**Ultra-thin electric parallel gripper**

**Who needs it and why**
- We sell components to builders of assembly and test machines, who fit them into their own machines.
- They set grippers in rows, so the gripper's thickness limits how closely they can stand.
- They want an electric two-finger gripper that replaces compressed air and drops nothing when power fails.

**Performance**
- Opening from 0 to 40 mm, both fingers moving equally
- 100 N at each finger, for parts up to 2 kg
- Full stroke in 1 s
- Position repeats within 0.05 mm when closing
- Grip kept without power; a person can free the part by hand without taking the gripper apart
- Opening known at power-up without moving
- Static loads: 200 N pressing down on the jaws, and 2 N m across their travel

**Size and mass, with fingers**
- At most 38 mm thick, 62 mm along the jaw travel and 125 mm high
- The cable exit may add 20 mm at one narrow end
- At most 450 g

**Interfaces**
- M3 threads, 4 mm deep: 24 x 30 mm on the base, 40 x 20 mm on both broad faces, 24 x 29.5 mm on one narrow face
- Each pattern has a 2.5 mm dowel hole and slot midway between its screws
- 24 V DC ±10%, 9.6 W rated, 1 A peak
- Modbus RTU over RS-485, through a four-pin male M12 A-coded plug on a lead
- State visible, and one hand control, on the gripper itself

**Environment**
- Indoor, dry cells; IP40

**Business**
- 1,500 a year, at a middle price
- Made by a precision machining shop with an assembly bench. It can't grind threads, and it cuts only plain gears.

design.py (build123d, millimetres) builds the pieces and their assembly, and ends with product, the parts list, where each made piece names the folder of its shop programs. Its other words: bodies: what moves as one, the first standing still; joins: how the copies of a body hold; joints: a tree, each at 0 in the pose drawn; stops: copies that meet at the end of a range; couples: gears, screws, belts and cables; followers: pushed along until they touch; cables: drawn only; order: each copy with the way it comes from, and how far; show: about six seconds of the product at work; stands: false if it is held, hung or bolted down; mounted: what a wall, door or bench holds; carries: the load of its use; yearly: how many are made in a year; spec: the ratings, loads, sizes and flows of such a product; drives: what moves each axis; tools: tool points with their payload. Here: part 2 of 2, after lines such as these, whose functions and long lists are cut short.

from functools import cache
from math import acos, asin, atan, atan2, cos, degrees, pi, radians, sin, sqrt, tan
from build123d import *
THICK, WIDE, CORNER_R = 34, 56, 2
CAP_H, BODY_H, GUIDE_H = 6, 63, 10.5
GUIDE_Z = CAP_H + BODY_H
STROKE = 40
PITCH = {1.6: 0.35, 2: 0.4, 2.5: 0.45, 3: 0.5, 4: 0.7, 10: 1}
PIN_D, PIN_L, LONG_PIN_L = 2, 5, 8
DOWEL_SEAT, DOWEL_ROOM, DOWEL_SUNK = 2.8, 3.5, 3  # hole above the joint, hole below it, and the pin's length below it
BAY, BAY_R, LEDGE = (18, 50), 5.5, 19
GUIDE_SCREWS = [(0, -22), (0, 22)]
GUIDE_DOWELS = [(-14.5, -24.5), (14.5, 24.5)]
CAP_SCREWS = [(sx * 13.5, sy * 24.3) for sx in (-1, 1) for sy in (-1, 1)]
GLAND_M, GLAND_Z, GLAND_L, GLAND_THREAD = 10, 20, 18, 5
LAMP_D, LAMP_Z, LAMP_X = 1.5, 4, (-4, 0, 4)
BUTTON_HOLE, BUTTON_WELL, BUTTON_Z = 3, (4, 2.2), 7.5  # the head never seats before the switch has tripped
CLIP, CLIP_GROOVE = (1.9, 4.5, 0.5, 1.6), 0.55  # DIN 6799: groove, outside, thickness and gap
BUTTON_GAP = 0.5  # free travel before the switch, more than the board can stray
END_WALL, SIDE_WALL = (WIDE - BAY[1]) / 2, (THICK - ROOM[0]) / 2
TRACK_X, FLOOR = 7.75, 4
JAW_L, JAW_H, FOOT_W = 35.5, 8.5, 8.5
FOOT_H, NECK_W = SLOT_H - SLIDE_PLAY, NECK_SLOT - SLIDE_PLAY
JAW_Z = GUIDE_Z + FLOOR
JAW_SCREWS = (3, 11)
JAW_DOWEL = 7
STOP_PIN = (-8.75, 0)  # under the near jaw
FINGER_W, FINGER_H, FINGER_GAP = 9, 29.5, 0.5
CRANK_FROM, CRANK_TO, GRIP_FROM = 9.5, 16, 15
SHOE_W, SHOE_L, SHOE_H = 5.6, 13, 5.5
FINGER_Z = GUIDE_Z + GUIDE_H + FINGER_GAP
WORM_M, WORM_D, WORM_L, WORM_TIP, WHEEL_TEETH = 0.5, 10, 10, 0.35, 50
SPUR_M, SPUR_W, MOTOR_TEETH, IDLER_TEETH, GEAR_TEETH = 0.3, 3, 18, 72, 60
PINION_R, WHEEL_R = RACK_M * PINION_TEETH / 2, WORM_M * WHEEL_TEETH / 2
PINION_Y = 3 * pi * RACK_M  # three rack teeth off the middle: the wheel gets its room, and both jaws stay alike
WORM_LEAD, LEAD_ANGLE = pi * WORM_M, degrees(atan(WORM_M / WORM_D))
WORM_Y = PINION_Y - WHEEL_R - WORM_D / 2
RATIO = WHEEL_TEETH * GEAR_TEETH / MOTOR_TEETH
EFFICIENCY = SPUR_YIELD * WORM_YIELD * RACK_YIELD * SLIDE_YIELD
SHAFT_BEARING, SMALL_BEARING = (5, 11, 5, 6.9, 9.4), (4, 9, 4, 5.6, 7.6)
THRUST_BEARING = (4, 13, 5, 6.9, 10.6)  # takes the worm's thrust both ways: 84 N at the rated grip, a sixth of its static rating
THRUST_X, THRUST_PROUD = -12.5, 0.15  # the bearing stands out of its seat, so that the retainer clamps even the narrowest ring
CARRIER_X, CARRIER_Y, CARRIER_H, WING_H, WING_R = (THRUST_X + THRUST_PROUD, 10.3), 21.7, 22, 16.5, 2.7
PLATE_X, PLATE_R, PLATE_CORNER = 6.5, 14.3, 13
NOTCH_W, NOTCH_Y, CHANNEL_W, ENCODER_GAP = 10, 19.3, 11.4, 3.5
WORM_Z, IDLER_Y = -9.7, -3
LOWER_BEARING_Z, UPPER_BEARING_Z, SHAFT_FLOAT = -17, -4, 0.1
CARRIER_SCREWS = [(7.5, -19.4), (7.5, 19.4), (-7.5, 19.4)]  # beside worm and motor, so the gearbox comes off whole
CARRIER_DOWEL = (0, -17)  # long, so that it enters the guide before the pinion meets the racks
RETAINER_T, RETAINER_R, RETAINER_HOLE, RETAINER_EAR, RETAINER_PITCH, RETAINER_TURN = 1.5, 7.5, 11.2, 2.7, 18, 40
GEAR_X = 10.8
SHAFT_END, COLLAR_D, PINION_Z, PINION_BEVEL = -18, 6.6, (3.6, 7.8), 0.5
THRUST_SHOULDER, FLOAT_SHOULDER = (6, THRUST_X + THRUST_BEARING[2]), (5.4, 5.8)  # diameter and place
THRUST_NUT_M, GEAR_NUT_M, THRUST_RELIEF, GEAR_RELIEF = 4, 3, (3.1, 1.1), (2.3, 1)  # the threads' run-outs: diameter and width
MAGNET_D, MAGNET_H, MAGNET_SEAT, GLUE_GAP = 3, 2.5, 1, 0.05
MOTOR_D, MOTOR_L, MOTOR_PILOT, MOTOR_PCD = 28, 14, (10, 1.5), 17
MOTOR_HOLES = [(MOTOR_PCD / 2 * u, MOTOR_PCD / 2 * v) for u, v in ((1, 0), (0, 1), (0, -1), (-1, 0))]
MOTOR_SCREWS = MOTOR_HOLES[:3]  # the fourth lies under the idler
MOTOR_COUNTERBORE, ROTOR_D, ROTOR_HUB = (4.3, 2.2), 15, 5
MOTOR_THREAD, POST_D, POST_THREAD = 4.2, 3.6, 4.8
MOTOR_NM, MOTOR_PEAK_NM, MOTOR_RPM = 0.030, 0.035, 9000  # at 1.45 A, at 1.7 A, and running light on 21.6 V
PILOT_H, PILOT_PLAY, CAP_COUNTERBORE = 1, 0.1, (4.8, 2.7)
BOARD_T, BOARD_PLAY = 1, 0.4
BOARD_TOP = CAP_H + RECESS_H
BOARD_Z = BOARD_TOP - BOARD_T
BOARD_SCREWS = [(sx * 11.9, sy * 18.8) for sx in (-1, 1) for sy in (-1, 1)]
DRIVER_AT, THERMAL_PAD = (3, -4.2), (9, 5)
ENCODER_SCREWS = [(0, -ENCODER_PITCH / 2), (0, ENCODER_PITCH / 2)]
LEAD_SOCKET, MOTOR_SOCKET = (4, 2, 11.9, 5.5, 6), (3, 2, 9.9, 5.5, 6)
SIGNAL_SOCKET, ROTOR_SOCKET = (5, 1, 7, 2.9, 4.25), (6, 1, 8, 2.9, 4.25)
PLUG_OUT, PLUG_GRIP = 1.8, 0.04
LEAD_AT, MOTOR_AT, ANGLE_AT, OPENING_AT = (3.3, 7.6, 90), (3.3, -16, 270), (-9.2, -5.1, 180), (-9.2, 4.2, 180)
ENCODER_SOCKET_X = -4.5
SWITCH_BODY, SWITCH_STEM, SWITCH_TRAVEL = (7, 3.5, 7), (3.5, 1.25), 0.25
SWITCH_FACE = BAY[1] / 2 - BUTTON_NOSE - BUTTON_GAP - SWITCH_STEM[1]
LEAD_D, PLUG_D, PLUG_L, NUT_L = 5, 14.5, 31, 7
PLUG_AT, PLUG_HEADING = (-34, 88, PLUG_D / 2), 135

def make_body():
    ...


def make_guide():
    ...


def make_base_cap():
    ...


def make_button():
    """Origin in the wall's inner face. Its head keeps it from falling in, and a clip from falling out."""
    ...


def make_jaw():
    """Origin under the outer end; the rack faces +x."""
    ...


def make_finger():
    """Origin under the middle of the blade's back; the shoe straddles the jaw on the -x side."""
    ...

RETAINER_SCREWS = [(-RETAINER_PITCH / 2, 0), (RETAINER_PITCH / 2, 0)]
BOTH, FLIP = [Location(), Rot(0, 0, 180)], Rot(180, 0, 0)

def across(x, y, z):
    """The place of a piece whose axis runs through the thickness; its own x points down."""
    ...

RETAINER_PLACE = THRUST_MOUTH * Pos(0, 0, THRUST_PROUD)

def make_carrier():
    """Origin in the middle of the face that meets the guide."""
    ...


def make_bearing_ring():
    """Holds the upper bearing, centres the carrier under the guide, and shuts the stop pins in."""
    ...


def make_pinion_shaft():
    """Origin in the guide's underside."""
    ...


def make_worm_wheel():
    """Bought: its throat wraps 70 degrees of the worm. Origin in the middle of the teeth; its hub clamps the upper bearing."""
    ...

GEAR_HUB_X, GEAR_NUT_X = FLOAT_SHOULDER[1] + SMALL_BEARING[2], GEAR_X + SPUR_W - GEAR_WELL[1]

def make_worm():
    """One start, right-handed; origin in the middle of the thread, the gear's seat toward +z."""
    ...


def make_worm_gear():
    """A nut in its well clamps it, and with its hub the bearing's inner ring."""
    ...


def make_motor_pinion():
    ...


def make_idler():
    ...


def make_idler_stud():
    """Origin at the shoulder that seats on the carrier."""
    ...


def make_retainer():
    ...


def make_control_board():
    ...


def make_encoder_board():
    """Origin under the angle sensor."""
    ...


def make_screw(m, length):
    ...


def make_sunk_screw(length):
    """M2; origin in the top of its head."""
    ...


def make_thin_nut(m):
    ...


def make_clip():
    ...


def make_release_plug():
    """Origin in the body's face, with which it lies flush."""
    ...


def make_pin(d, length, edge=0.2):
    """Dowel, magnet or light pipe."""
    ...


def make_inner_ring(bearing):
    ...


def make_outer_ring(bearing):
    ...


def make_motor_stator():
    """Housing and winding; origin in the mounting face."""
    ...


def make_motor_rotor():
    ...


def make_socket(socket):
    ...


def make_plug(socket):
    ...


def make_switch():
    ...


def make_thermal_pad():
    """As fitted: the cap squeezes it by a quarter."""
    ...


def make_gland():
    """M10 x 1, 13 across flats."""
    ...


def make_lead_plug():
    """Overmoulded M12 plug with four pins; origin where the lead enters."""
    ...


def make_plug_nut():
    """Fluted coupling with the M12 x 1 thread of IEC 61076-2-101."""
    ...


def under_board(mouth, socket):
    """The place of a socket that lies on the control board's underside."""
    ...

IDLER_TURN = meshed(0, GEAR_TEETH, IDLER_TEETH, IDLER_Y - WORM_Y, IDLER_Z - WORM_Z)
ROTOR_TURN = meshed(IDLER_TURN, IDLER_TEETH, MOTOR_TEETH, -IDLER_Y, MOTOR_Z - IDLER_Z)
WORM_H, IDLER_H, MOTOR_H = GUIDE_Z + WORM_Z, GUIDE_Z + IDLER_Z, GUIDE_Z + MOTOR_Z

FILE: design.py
GLAND_H, BUTTON_H = CAP_H + GLAND_Z, CAP_H + BUTTON_Z
SHAFT_PLACE = Pos(0, PINION_Y, GUIDE_Z)
ENCODERS = [SHAFT_PLACE * Pos(0, 0, -CARRIER_H - BOARD_T),
            Plane((PLATE_X - MOTOR_L - ENCODER_GAP - BOARD_T, 0, MOTOR_H), x_dir=(0, 0, 1), z_dir=(1, 0, 0)).location]
ON_ENCODER = Plane((ENCODER_SOCKET_X, 0, BOARD_T + SIGNAL_SOCKET[3] / 2), x_dir=(0, -1, 0), z_dir=(-1, 0, 0)).location
SIGNAL_PLACES = [*[e * ON_ENCODER for e in ENCODERS], under_board(OPENING_AT, SIGNAL_SOCKET)]
PLUG_WAY = (cos(radians(PLUG_HEADING)), sin(radians(PLUG_HEADING)), 0)
PLUG_PLACE = Plane(PLUG_AT, x_dir=(0, 0, 1), z_dir=PLUG_WAY).location


def on_far_face(x, y, z):
    return Plane((x, y, CAP_H + z), x_dir=(0, 0, 1), z_dir=(0, 1, 0)).location


if __name__ == "__main__":
    jaw, finger, dowel = make_jaw(), make_finger(), make_pin(PIN_D, PIN_L)
    encoder, magnet, light_pipe = make_encoder_board(), make_pin(MAGNET_D, MAGNET_H, 0.15), make_pin(LAMP_D - GLUE_GAP, END_WALL, 0.1)
    small_inner, small_outer = make_inner_ring(SMALL_BEARING), make_outer_ring(SMALL_BEARING)
    signal_socket, signal_plug = make_socket(SIGNAL_SOCKET), make_plug(SIGNAL_SOCKET)
    m3x25, m25x20, m25x8, m2x8, m2x5, m16x5 = (make_screw(*size) for size in ((3, 25), (2.5, 20), (2.5, 8), (2, 8), (2, 5), (1.6, 5)))
    m2x6 = make_sunk_screw(6)
    assembly = Compound(children=[
        Pos(0, 0, CAP_H) * make_body(),  # Body-1
        Pos(0, 0, GUIDE_Z) * make_guide(),  # Guide-1
        Location() * make_base_cap(),  # Base cap-1
        *[side * Pos(-TRACK_X, -WIDE / 2, JAW_Z) * jaw for side in BOTH],  # Jaw
        *[side * Pos(0, -WIDE / 2, FINGER_Z) * finger for side in BOTH],  # Finger
        *[side * Pos(-TRACK_X, y - WIDE / 2, FINGER_Z + SHOE_H) * m2x8 for side in BOTH for y in JAW_SCREWS],  # Finger screw
        *[side * Pos(-TRACK_X, JAW_DOWEL - WIDE / 2, JAW_Z + JAW_H - DOWEL_SUNK) * dowel for side in BOTH],  # Finger dowel
        *[side * Pos(*STOP_PIN, GUIDE_Z) * dowel for side in BOTH],  # Stop pin
        *[Pos(*spot, GUIDE_Z - DOWEL_SUNK) * dowel for spot in GUIDE_DOWELS],  # Guide dowel
        *[Pos(*spot, GUIDE_Z - LEDGE) * FLIP * m3x25 for spot in GUIDE_SCREWS],  # Guide screw
        *[Pos(*spot, CAP_COUNTERBORE[1]) * FLIP * m25x8 for spot in CAP_SCREWS],  # Cap screw
        across(-THICK / 2, WORM_Y, WORM_H) * FLIP * make_release_plug(),  # Release plug-1

        Pos(0, 0, GUIDE_Z) * make_carrier(),  # Carrier-1
        *[Pos(*spot, GUIDE_Z - WING_H) * FLIP * m25x20 for spot in CARRIER_SCREWS],  # Carrier screw
        Pos(*CARRIER_DOWEL, GUIDE_Z - DOWEL_SUNK) * make_pin(PIN_D, LONG_PIN_L),  # Carrier dowel-1
        SHAFT_PLACE * make_bearing_ring(),  # Bearing ring-1
        SHAFT_PLACE * make_pinion_shaft(),  # Pinion shaft-1
        SHAFT_PLACE * Pos(0, 0, WORM_Z) * make_worm_wheel(),  # Worm wheel-1
        SHAFT_PLACE * Pos(0, 0, UPPER_BEARING_Z) * make_inner_ring(SHAFT_BEARING),  # Shaft bearing inner-1
        SHAFT_PLACE * Pos(0, 0, UPPER_BEARING_Z) * make_outer_ring(SHAFT_BEARING),  # Shaft bearing outer-1
        SHAFT_PLACE * Pos(0, 0, LOWER_BEARING_Z) * small_inner,  # Foot bearing inner-1
        SHAFT_PLACE * Pos(0, 0, LOWER_BEARING_Z) * small_outer,  # Foot bearing outer-1
        across(0, WORM_Y, WORM_H) * make_worm(),  # Worm-1
        across(THRUST_X, WORM_Y, WORM_H) * make_inner_ring(THRUST_BEARING),  # Thrust bearing inner-1
        across(THRUST_X, WORM_Y, WORM_H) * make_outer_ring(THRUST_BEARING),  # Thrust bearing outer-1
        across(THRUST_X, WORM_Y, WORM_H) * FLIP * make_thin_nut(THRUST_NUT_M),  # Thrust nut-1
        Pos(0, 0, GUIDE_Z) * RETAINER_PLACE * make_retainer(),  # Retainer-1
        *[Pos(0, 0, GUIDE_Z) * RETAINER_PLACE * Pos(*spot, RETAINER_T) * m2x6 for spot in RETAINER_SCREWS],  # Retainer screw
        across(FLOAT_SHOULDER[1], WORM_Y, WORM_H) * small_inner,  # Worm bearing inner-1
        across(FLOAT_SHOULDER[1], WORM_Y, WORM_H) * small_outer,  # Worm bearing outer-1
        across(GEAR_X, WORM_Y, WORM_H) * make_worm_gear(),  # Worm gear-1
        across(GEAR_NUT_X, WORM_Y, WORM_H) * make_thin_nut(GEAR_NUT_M),  # Gear nut-1
        across(GEAR_X, IDLER_Y, IDLER_H) * Rot(0, 0, IDLER_TURN) * make_idler(),  # Idler-1
        across(CARRIER_X[1], IDLER_Y, IDLER_H) * make_idler_stud(),  # Idler stud-1
        across(GEAR_X, 0, MOTOR_H) * Rot(0, 0, ROTOR_TURN) * make_motor_pinion(),  # Motor pinion-1
        across(PLATE_X, 0, MOTOR_H) * make_motor_stator(),  # Motor stator-1
        across(PLATE_X, 0, MOTOR_H) * Rot(0, 0, ROTOR_TURN) * make_motor_rotor(),  # Motor rotor-1
        *[across(CARRIER_X[1] - MOTOR_COUNTERBORE[1], 0, MOTOR_H) * Pos(*spot) * m2x5 for spot in MOTOR_SCREWS],  # Motor screw

        SHAFT_PLACE * Pos(0, 0, SHAFT_END + MAGNET_SEAT - MAGNET_H) * magnet,  # Magnet-1
        across(PLATE_X - MOTOR_L - MAGNET_SEAT, 0, MOTOR_H) * magnet,  # Magnet-2
        *[place * encoder for place in ENCODERS],  # Encoder board
        *[place * Pos(*spot) * FLIP * m16x5 for place in ENCODERS for spot in ENCODER_SCREWS],  # Encoder screw
        Pos(*DRIVER_AT, CAP_H + PILOT_H) * make_thermal_pad(),  # Thermal pad-1
        Pos(0, 0, BOARD_Z) * make_control_board(),  # Control board-1
        *[Pos(*spot, BOARD_Z) * FLIP * m2x5 for spot in BOARD_SCREWS],  # Board screw
        *[place * signal_socket for place in SIGNAL_PLACES[:2]],  # Encoder socket
        SIGNAL_PLACES[2] * signal_socket,  # Signal socket-1
        *[place * signal_plug for place in SIGNAL_PLACES],  # Signal plug
        under_board(ANGLE_AT, ROTOR_SOCKET) * make_socket(ROTOR_SOCKET),  # Rotor socket-1
        under_board(ANGLE_AT, ROTOR_SOCKET) * make_plug(ROTOR_SOCKET),  # Rotor plug-1
        under_board(LEAD_AT, LEAD_SOCKET) * make_socket(LEAD_SOCKET),  # Supply socket-1
        under_board(LEAD_AT, LEAD_SOCKET) * make_plug(LEAD_SOCKET),  # Supply plug-1
        under_board(MOTOR_AT, MOTOR_SOCKET) * make_socket(MOTOR_SOCKET),  # Motor socket-1
        under_board(MOTOR_AT, MOTOR_SOCKET) * make_plug(MOTOR_SOCKET),  # Motor plug-1
        Pos(0, SWITCH_FACE - SWITCH_BODY[1] / 2, BOARD_TOP) * make_switch(),  # Switch-1
        on_far_face(0, SWITCH_FACE - SWITCH_STEM[1], BUTTON_Z) * make_pin(SWITCH_STEM[0], 2 * SWITCH_STEM[1]),  # Switch stem-1
        on_far_face(0, WIDE / 2 - END_WALL, BUTTON_Z) * make_button(),  # Button-1
        on_far_face(0, WIDE / 2 - END_WALL - CLIP[2], BUTTON_Z) * make_clip(),  # Button clip-1
        *[on_far_face(x, WIDE / 2 - END_WALL, LAMP_Z) * light_pipe for x in LAMP_X],  # Light pipe
        on_far_face(0, WIDE / 2, GLAND_Z) * make_gland(),  # Gland-1
        PLUG_PLACE * make_lead_plug(),  # M12 plug-1
        PLUG_PLACE * Pos(0, 0, PLUG_L) * make_plug_nut(),  # M12 coupling-1
    ])


# ---------------------------------------------------------------- product
def copies(name, *numbers):
    return [f"{name}-{n}" for n in numbers]


def rings(bearing):
    return [f"{bearing} bearing {ring}-1" for ring in ("inner", "outer")]


def put(names, way=None, travel=15, **more):
    step = {"put": [names] if isinstance(names, str) else names}
    return {**step, "from": way, "travel": travel, **more} if way else {**step, **more}


def thread(m, start, end, male=False):
    return {"male": male, "d": m, "pitch": PITCH[m], "from": start, "to": end}


def harness(d, colours, pitch, path):
    """Wires side by side. path: (point, heading, direction in which they are spread)."""
    return [{"d": d, "finish": f"{colour} plastic",
             "through": [["frame", [p + (k - (len(colours) - 1) / 2) * pitch * s for p, s in zip(point, spread)], heading] for point, heading, spread in path]}
            for k, colour in enumerate(colours)]


def plugged(mouth, socket, drop):
    """The end of a lead: down past the board, drop in front of its socket's mouth, and round into the plug."""
    x, y, way = mouth
    dx, dy = round(cos(radians(way))), round(sin(radians(way)))
    spread = (abs(dy), abs(dx), 0)
    return [((x + drop * dx, y + drop * dy, BOARD_TOP), NZ, spread),
            ((x + PLUG_OUT * dx, y + PLUG_OUT * dy, BOARD_Z - socket[3] / 2), (-dx, -dy, 0), spread)]


def slid_in(name, way, socket):
    """A plug comes up from below and slides into its socket."""
    return put(name, path=[[(socket[4] - 0.9) * w for w in way], [0, 0, -15]])


PX, PY, PZ, NX, NY, NZ = (1, 0, 0), (0, 1, 0), (0, 0, 1), (-1, 0, 0), (0, -1, 0), (0, 0, -1)
SIGNAL_COLOURS = ("red", "black", "white", "yellow", "green")
ENCODER_EXIT = ENCODER_SOCKET_X - SIGNAL_SOCKET[4] - PLUG_OUT
OPENING_H = GUIDE_Z - CARRIER_H + SIGNAL_SOCKET[3] / 2
ANGLE_X = PLATE_X - MOTOR_L - ENCODER_GAP + SIGNAL_SOCKET[3] / 2
LEAD_DROP, MOTOR_DROP, SIGNAL_DROP = 6.2, 7.2, 4.4
WIRE_X, WIRE_Y, BUNCHED = OPENING_AT[0] - SIGNAL_DROP, 3.7, (0, 0.7, 0)
ROTOR_WAYS = (ANGLE_AT[0], ANGLE_AT[1] + ROTOR_SOCKET[1] / 2, ANGLE_AT[2])  # the middle of ways 2 to 6; way 1 stays empty
TURN_PER_MM = 360 / (2 * pi * PINION_R)
FINGER_N = MOTOR_NM * 1000 * RATIO * EFFICIENCY / PINION_R / 2
JAW_SPEED = MOTOR_RPM * 6 / RATIO / TURN_PER_MM
GRIP_H = FINGER_Z + (GRIP_FROM + FINGER_H) / 2
MOTOR = "flat brushless motor 28 x 14, 24 V, 21 mN m/A, 30 mN m at 1.45 A, 2 mN m detent, three phases"
M12 = "M12 plug, A-coded, 4 pins, 4 A, overmoulded on its lead of 4 x 0.25 mm2"
SWITCH = "tact switch PTS645VL39, 6 x 6, right-angle, through-hole, 12 V 50 mA"
BOARD_SOCKETS = ["Signal socket-1", "Rotor socket-1", "Supply socket-1", "Motor socket-1"]
GREY, DARK = "#5f6570 anodised aluminium", "#2c313c anodised aluminium"

product = {
    "name": "Ultra-thin electric parallel gripper, 40 mm, 100 N",
    "yearly": 1500,
    "pieces": {
        "Body": {"folder": "body", "material": "aluminium 6061-T6", "finish": GREY},
        "Guide": {"folder": "guide", "material": "aluminium 7075-T6", "finish": DARK},
        "Base cap": {"folder": "base_cap", "material": "aluminium 6061-T6", "finish": DARK},
        "Jaw": {"folder": "jaw", "material": "stainless steel 420", "finish": "stainless steel"},
        "Finger": {"folder": "finger", "material": "aluminium 7075-T6", "finish": "#585a62 anodised aluminium"},
        "Carrier": {"folder": "carrier", "material": "aluminium 6061-T6", "finish": "aluminium"},
        "Bearing ring": {"folder": "bearing_ring", "material": "aluminium 6061-T6", "finish": "aluminium"},
        "Pinion shaft": {"folder": "pinion_shaft", "material": "case-hardening steel 16MnCr5", "finish": "steel"},
        "Worm": {"folder": "worm", "material": "case-hardening steel 16MnCr5", "finish": "steel"},
        "Worm gear": {"folder": "worm_gear", "material": "stainless steel 303", "finish": "stainless steel"},
        "Idler": {"folder": "idler", "material": "phosphor bronze", "finish": "bronze"},
        "Idler stud": {"folder": "idler_stud", "material": "stainless steel 303", "finish": "stainless steel"},
        "Motor pinion": {"folder": "motor_pinion", "material": "stainless steel 303", "finish": "stainless steel"},
        "Retainer": {"folder": "retainer", "material": "stainless steel 304", "finish": "stainless steel"},
        "Button": {"folder": "button", "material": "acetal (POM)", "finish": "black plastic"},
        "Control board": {"folder": "control_board", "material": "FR4", "finish": "green plastic"},
        "Encoder board": {"folder": "encoder_board", "material": "FR4", "finish": "green plastic"},
        "Motor stator": {"bought": MOTOR, "material": "steel", "finish": "blackened steel", "grams": 34, "threads": [
            *[thread(2, (x, y, 0), (x, y, -MOTOR_THREAD)) for x, y in MOTOR_HOLES],
            *[thread(1.6, (x, y, -MOTOR_L - ENCODER_GAP), (x, y, POST_THREAD - MOTOR_L - ENCODER_GAP)) for x, y in ENCODER_SCREWS]]},
        "Motor rotor": {"bought": MOTOR, "material": "steel", "finish": "steel", "grams": 11},
        "Worm wheel": {"bought": "throated worm wheel, module 0.5, 50 teeth, for a one-start right-hand worm of 10; bore 5 with two flats",
                       "material": "phosphor bronze", "finish": "bronze", "grams": 26},
        "Shaft bearing inner": {"bought": "BEARING 685"},
        "Shaft bearing outer": {"bought": "BEARING 685"},
        "Foot bearing inner": {"bought": "BEARING 684"},
        "Foot bearing outer": {"bought": "BEARING 684"},
        "Worm bearing inner": {"bought": "BEARING 684"},
        "Worm bearing outer": {"bought": "BEARING 684"},
        "Thrust bearing inner": {"bought": "BEARING 624"},
        "Thrust bearing outer": {"bought": "BEARING 624"},
        "Thrust nut": {"bought": "ISO4035 M4"},
        "Gear nut": {"bought": "ISO4035 M3"},
        "Button clip": {"bought": "DIN6799 1.9"},
        "Release plug": {"bought": "blanking plug for a 3 mm hole", "material": "rubber NBR", "finish": "black rubber", "grams": 0.03},
        "Magnet": {"bought": "MAGNET 3x2.5"},  # magnetised across its diameter
        "Finger dowel": {"bought": "ISO2338 2x5"},
        "Guide dowel": {"bought": "ISO2338 2x5"},
        "Carrier dowel": {"bought": "ISO2338 2x8"},
        "Stop pin": {"bought": "ISO2338 2x5"},
        "Finger screw": {"bought": "ISO4762 M2x8", "finish": "stainless steel"},
        "Guide screw": {"bought": "ISO4762 M3x25"},
        "Cap screw": {"bought": "ISO4762 M2.5x8"},
        "Carrier screw": {"bought": "ISO4762 M2.5x20"},
        "Retainer screw": {"bought": "ISO10642 M2x6"},
        "Motor screw": {"bought": "ISO4762 M2x5"},
        "Board screw": {"bought": "ISO4762 M2x5"},
        "Encoder screw": {"bought": "ISO4762 M1.6x5"},
        "Thermal pad": {"bought": "soft self-adhesive thermal pad 9 x 5 x 2, 3 W/mK", "material": "silicone", "finish": "blue plastic", "grams": 0.2},
        "Encoder socket": {"bought": "JST SH socket SM05B-SRSS-TB, 1 A", "material": "PA6", "finish": "white plastic", "grams": 0.1},
        "Signal socket": {"bought": "JST SH socket SM05B-SRSS-TB, 1 A", "material": "PA6", "finish": "white plastic", "grams": 0.1},
        "Signal plug": {"bought": "JST SH plug SHR-05V-S, 1 A", "material": "PA6", "finish": "white plastic", "grams": 0.1},
        "Rotor socket": {"bought": "JST SH socket SM06B-SRSS-TB, 1 A", "material": "PA6", "finish": "white plastic", "grams": 0.1},
        "Rotor plug": {"bought": "JST SH plug SHR-06V-S, 1 A", "material": "PA6", "finish": "white plastic", "grams": 0.1},
        "Supply socket": {"bought": "JST PH socket S4B-PH-SM4-TB, 2 A", "material": "PA6", "finish": "white plastic", "grams": 0.5},
        "Supply plug": {"bought": "JST PH plug PHR-4, 2 A, for cores to 0.25 mm2 and 1.5 across", "material": "PA6", "finish": "white plastic", "grams": 0.3},
        "Motor socket": {"bought": "JST PH socket S3B-PH-SM4-TB, 2 A", "material": "PA6", "finish": "white plastic", "grams": 0.4},
        "Motor plug": {"bought": "JST PH plug PHR-3, 2 A", "material": "PA6", "finish": "white plastic", "grams": 0.2},
        "Switch": {"bought": SWITCH, "material": "PA6", "finish": "black plastic", "grams": 0.3},
        "Switch stem": {"bought": SWITCH, "material": "PA6", "finish": "black plastic", "grams": 0.02},
        "Light pipe": {"bought": "light pipe for a 1.5 hole, 3 long", "material": "PC", "finish": "clear", "grams": 0.01},
        "Gland": {"bought": "cable gland M10 x 1, nickel-plated brass, for 4 to 6 mm", "material": "brass", "finish": "nickel", "grams": 13,
                  "threads": [thread(GLAND_M, (0, 0, 0), (0, 0, -GLAND_THREAD), male=True)]},
        "M12 plug": {"bought": M12, "material": "TPU", "finish": "black plastic", "grams": 8},
        "M12 coupling": {"bought": M12, "material": "brass", "finish": "nickel", "grams": 9},
    },
    "bodies": {
        "frame": ["Body-1"],
        "near jaw": ["Jaw-1", "Finger-1", "Finger dowel-1", *copies("Finger screw", 1, 2)],
        "far jaw": ["Jaw-2", "Finger-2", "Finger dowel-2", *copies("Finger screw", 3, 4)],
        "pinion shaft": ["Pinion shaft-1", "Worm wheel-1", "Magnet-1", "Shaft bearing inner-1", "Foot bearing inner-1"],
        "worm": ["Worm-1", "Worm gear-1", "Gear nut-1", "Thrust nut-1", "Worm bearing inner-1", "Thrust bearing inner-1"],
        "idler": ["Idler-1"],
        "rotor": ["Motor rotor-1", "Motor pinion-1", "Magnet-2"],
        "button": ["Button-1", "Button clip-1"],
        "switch stem": ["Switch stem-1"],
    },
    "joins": [
        # Dowels and stop pins are push fits, shut in at both ends. Every screw and nut is set with medium threadlocker.
        # The retainer's screws are tightened in turn, to 0.1 N m.
        # The inner rings are light press fits on ground seats
        ["Shaft bearing inner-1", "Pinion shaft-1", "press"], ["Foot bearing inner-1", "Pinion shaft-1", "press"],
        ["Thrust bearing inner-1", "Worm-1", "press"], ["Worm bearing inner-1", "Worm-1", "press"],
        ["Worm wheel-1", "Pinion shaft-1", "press"], ["Release plug-1", "Body-1", "press"],
        # Retaining compound; the flat carries the pinion's torque
        ["Motor pinion-1", "Motor rotor-1", "glue"], ["Idler stud-1", "Carrier-1", "glue"],
        ["Magnet-1", "Pinion shaft-1", "glue"], ["Magnet-2", "Motor rotor-1", "glue"], ["Thermal pad-1", "Base cap-1", "glue"],
        *[[pipe, "Body-1", "glue"] for pipe in copies("Light pipe", 1, 2, 3)],
        *[[f"Encoder socket-{n}", f"Encoder board-{n}", "solder"] for n in (1, 2)],
        *[[part, "Control board-1", "solder"] for part in (*BOARD_SOCKETS, "Switch-1")],
        # The plugs hold by their friction locks
        *[[f"Signal plug-{n}", socket, "press"] for n, socket in enumerate([*copies("Encoder socket", 1, 2), "Signal socket-1"], 1)],
        *[[f"{lead} plug-1", f"{lead} socket-1", "press"] for lead in ("Rotor", "Supply", "Motor")],
    ],
    "joints": [
        {"name": "grip", "type": "slide", "on": "frame", "moves": "near jaw", "at": [-TRACK_X, 0, JAW_Z + FOOT_H / 2], "axis": PY, "range": [0, STROKE / 2]},
        {"name": "far jaw", "type": "slide", "on": "frame", "moves": "far jaw", "at": [TRACK_X, 0, JAW_Z + FOOT_H / 2], "axis": NY, "range": [0, STROKE / 2]},
        {"name": "pinion", "type": "hinge", "on": "frame", "moves": "pinion shaft", "at": [0, PINION_Y, WORM_H], "axis": NZ},
        {"name": "worm", "type": "hinge", "on": "frame", "moves": "worm", "at": [0, WORM_Y, WORM_H], "axis": PX},
        {"name": "idler", "type": "hinge", "on": "frame", "moves": "idler", "at": [GEAR_X + SPUR_W / 2, IDLER_Y, IDLER_H], "axis": PX},
        {"name": "rotor", "type": "hinge", "on": "frame", "moves": "rotor", "at": [0, 0, MOTOR_H], "axis": PX},
        {"name": "button", "type": "slide", "on": "frame", "moves": "button", "at": [0, WIDE / 2, BUTTON_H], "axis": NY, "range": [0, BUTTON_GAP + SWITCH_TRAVEL]},
        {"name": "switch stem", "type": "slide", "on": "frame", "moves": "switch stem", "at": [0, SWITCH_FACE, BUTTON_H], "axis": NY, "range": [0, SWITCH_TRAVEL]},
    ],
    "couples": [
        {"follows": "pinion", "drive": "grip", "ratio": TURN_PER_MM, "between": ["Pinion shaft-1", "Jaw-1"]},
        {"follows": "far jaw", "drive": "pinion", "ratio": 1 / TURN_PER_MM, "between": ["Jaw-2", "Pinion shaft-1"]},
        {"follows": "worm", "drive": "pinion", "ratio": WHEEL_TEETH, "between": ["Worm-1", "Worm wheel-1"]},
        {"follows": "idler", "drive": "worm", "ratio": -GEAR_TEETH / IDLER_TEETH, "between": ["Idler-1", "Worm gear-1"]},
        {"follows": "rotor", "drive": "idler", "ratio": -IDLER_TEETH / MOTOR_TEETH, "between": ["Motor pinion-1", "Idler-1"]},
    ],
    "followers": [{"joint": "switch stem", "between": ["Switch stem-1", "Button-1"], "toward": -1}],
    "stops": [
        *[{"joint": joint, "at": 0, "between": [f"Jaw-{n}", f"Stop pin-{n}"]} for n, joint in ((1, "grip"), (2, "far jaw"))],
        *[{"joint": joint, "at": STROKE / 2, "between": ["Finger-1", "Finger-2"]} for joint in ("grip", "far jaw")],
        # The switch's own spring lets go; the button then floats in its gap
        {"joint": "button", "at": 0, "between": ["Button clip-1", "Body-1"]},
        {"joint": "switch stem", "at": SWITCH_TRAVEL, "between": ["Switch stem-1", "Switch-1"]},
    ],
    # Newtons at each finger. The motor gives them only while it closes on the part; the worm then holds.
    "drives": [{"joint": "grip", "by": ["Motor stator-1", "Motor rotor-1"], "rated": round(FINGER_N), "peak": round(FINGER_N * MOTOR_PEAK_NM / MOTOR_NM),
                "speed": round(JAW_SPEED)}],
    "tools": [{"on": "Finger-1", "at": [0, -STROKE / 2, GRIP_H], "payload_kg": 2}],
    # Rails: 24 V from the machine through the M12 plug (0.4 A rated, 0.85 A peak), a slow 2 A fuse and a soft start that holds the inrush to 0.3 A;
    # 3.3 V, 0.1 A from the board's step-down converter. The surge clamp takes what braking feeds back, under the reservoir's 50 V.
    # Lead: brown +24 V, blue 0 V, white and black RS-485 A and B, to the supply socket. The cell's stop button cuts the 24 V, and the worm keeps the grip.
    # Motor: three phases, 1.7 A peak, from the DRV8313 bridge through the motor socket.
    # Rotor angle and jaw opening: one MT6701 each, on 3.3 V, ground, data, clock and select from the rotor socket and the signal socket.
    # Their red, black, white, yellow and green wires join ways 5 to 1 of the encoder to ways 6 to 2 of the rotor socket, or 1 to 5 of the signal socket.
    # The button's switch and three side-facing lamps sit on the control board. No wire moves with the jaws.
    # The board is fixed in the body and plugged from below, in view, so each lead is cut to its run and the cap carries none.
    "cables": [
        {"d": LEAD_D, "finish": "black rubber", "through": [
            ["frame", [0, WIDE / 2 - GLAND_THREAD, GLAND_H], PY], ["frame", [0, WIDE / 2 + GLAND_L, GLAND_H], PY],
            ["frame", [-11, 68, GLAND_H - 6], [-0.64, 0.64, -0.42]], ["frame", PLUG_AT, PLUG_WAY]]},
        *harness(1.2, ("brown", "blue", "white", "black"), LEAD_SOCKET[1], [
            ((0, WIDE / 2 - GLAND_THREAD, GLAND_H), NY, (0.6, 0, 0)), ((LEAD_AT[0], LEAD_AT[1] + LEAD_DROP, GLAND_H - 11), NZ, PX),
            *plugged(LEAD_AT, LEAD_SOCKET, LEAD_DROP)]),
        *harness(1, ("yellow", "green", "blue"), MOTOR_SOCKET[1], [
            ((MOTOR_AT[0], -MOTOR_D / 2, MOTOR_H), NY, (0.6, 0, 0)), ((MOTOR_AT[0], MOTOR_AT[1] - MOTOR_DROP, MOTOR_H - 9), NZ, PX),
            *plugged(MOTOR_AT, MOTOR_SOCKET, MOTOR_DROP)]),
        *harness(0.6, SIGNAL_COLOURS, SIGNAL_SOCKET[1], [
            ((ENCODER_EXIT, PINION_Y, OPENING_H), NX, PY), ((WIRE_X, PINION_Y, OPENING_H - 3), NZ, PY),
            *[((WIRE_X, WIRE_Y, MOTOR_H + z), NZ, BUNCHED) for z in (5, -5)], *plugged(OPENING_AT, SIGNAL_SOCKET, SIGNAL_DROP)]),
        *harness(0.6, SIGNAL_COLOURS[::-1], ROTOR_SOCKET[1], [
            ((ANGLE_X, 0, MOTOR_H + ENCODER_EXIT), NZ, PY), *plugged(ROTOR_WAYS, ROTOR_SOCKET, SIGNAL_DROP)]),
    ],
    "order": [
        {"group": "guide", "steps": [
            put("Guide-1"), put("Jaw-1", NY, 45), put("Jaw-2", PY, 45),
            put(copies("Stop pin", 1, 2), NZ)]},
        {"group": "shaft", "steps": [
            put("Bearing ring-1"), put(rings("Shaft"), NZ), put("Pinion shaft-1", PZ, 30), put("Worm wheel-1", NZ, 25), put("Magnet-1", NZ)]},
        {"group": "worm", "steps": [put("Worm-1"), put(rings("Thrust"), NX), put("Thrust nut-1", NX)]},
        {"group": "opening encoder", "steps": [put("Encoder board-1"), put("Encoder socket-1", PZ), put("Signal plug-1", NX)]},
        {"group": "rotor encoder", "steps": [put("Encoder board-2"), put("Encoder socket-2", PX), put("Signal plug-2", NZ)]},
        {"group": "motor", "steps": [
            put(["Motor stator-1", "Motor rotor-1"]), put("Motor pinion-1", PX), put("Magnet-2", NX), put("@rotor encoder", NX),
            put(copies("Encoder screw", 3, 4), NX)]},
        # The gearbox is greased and run in on its own. The guide goes on with both jaws drawn out against their stop pins, which times the racks.
        {"group": "drive", "steps": [
            put("Carrier-1"), put(rings("Foot"), PZ, 25), put("@shaft", PZ, 25),
            put("@worm", NX, 30, lead=WORM_LEAD, at=[0, WORM_Y, WORM_H]), put("Retainer-1", NX), put(copies("Retainer screw", 1, 2), NX),
            put(rings("Worm"), PX), put("Worm gear-1", PX), put("Gear nut-1", PX),
            put("@opening encoder", NZ, 40), put(copies("Encoder screw", 1, 2), NZ, 40),
            put("@motor", NX, 35), put(copies("Motor screw", 1, 2, 3), PX), put("Idler-1", PX), put("Idler stud-1", PX),
            put("Carrier dowel-1", PZ), put("@guide", PZ), put(copies("Carrier screw", 1, 2, 3), NZ, 60)]},
        {"group": "board", "steps": [put("Control board-1"), put(BOARD_SOCKETS, NZ), put(["Switch-1", "Switch stem-1"], PZ)]},
        {"group": "base", "steps": [put("Base cap-1"), put("Thermal pad-1", PZ)]},
        put("Body-1"), put(copies("Guide dowel", 1, 2), PZ), put("@drive", PZ, 60), put(copies("Guide screw", 1, 2), NZ, 75),
        put(["Gland-1", *copies("Light pipe", 1, 2, 3)], PY), put(["M12 plug-1", "M12 coupling-1"], PZ, 20),
        put("Button-1", PY), put("Button clip-1", NZ), put("@board", NZ, 20), put(copies("Board screw", 1, 2, 3, 4), NZ),
        # The supply plug takes its contacts behind the gland and comes through the board's window; the other leads pass its edges
        slid_in("Supply plug-1", PY, LEAD_SOCKET), slid_in("Motor plug-1", NY, MOTOR_SOCKET),
        slid_in("Signal plug-3", NX, SIGNAL_SOCKET), slid_in("Rotor plug-1", NX, ROTOR_SOCKET),
        put("@base", NZ, 20), put(copies("Cap screw", 1, 2, 3, 4), NZ), put("Release plug-1", NX),
        put(copies("Finger dowel", 1, 2), PZ), put(copies("Finger", 1, 2), PZ), put(copies("Finger screw", 1, 2, 3, 4), PZ, 35),
    ],
    "show": [{"move": {"grip": STROKE / 2}, "seconds": 1.2}, {"move": {"grip": 0}, "seconds": 1.2}, {"move": {"grip": 10}, "seconds": 0.7},
             {"move": {"grip": 12}, "seconds": 0.7}, {"move": {"grip": 12}, "seconds": 1.2}, {"move": {"grip": 0}, "seconds": 1}],
    # Bolted down by any of its four mounting faces
    "stands": False, "mounted": ["Base cap-1"],
    "carries": [{"on": copies("Jaw", 1, 2), "newtons": 200}],
    "spec": {
        "grams": 370 + 12,
        "volts": 24, "watts": 9.6, "ip": 40,
        "loads": [{"on": "Finger-1", "newtons": 100, "way": NY, "at": [0, -STROKE / 2, GRIP_H]},
                  {"on": "Finger-2", "newtons": 100, "way": PY, "at": [0, STROKE / 2, GRIP_H]},
                  # The rated 2 N m across the guide
                  {"on": "Finger-1", "newtons": round(2000 / (GRIP_H - JAW_Z - FOOT_H / 2)), "way": PX, "at": [0, -STROKE / 2, GRIP_H]}],
    },
}
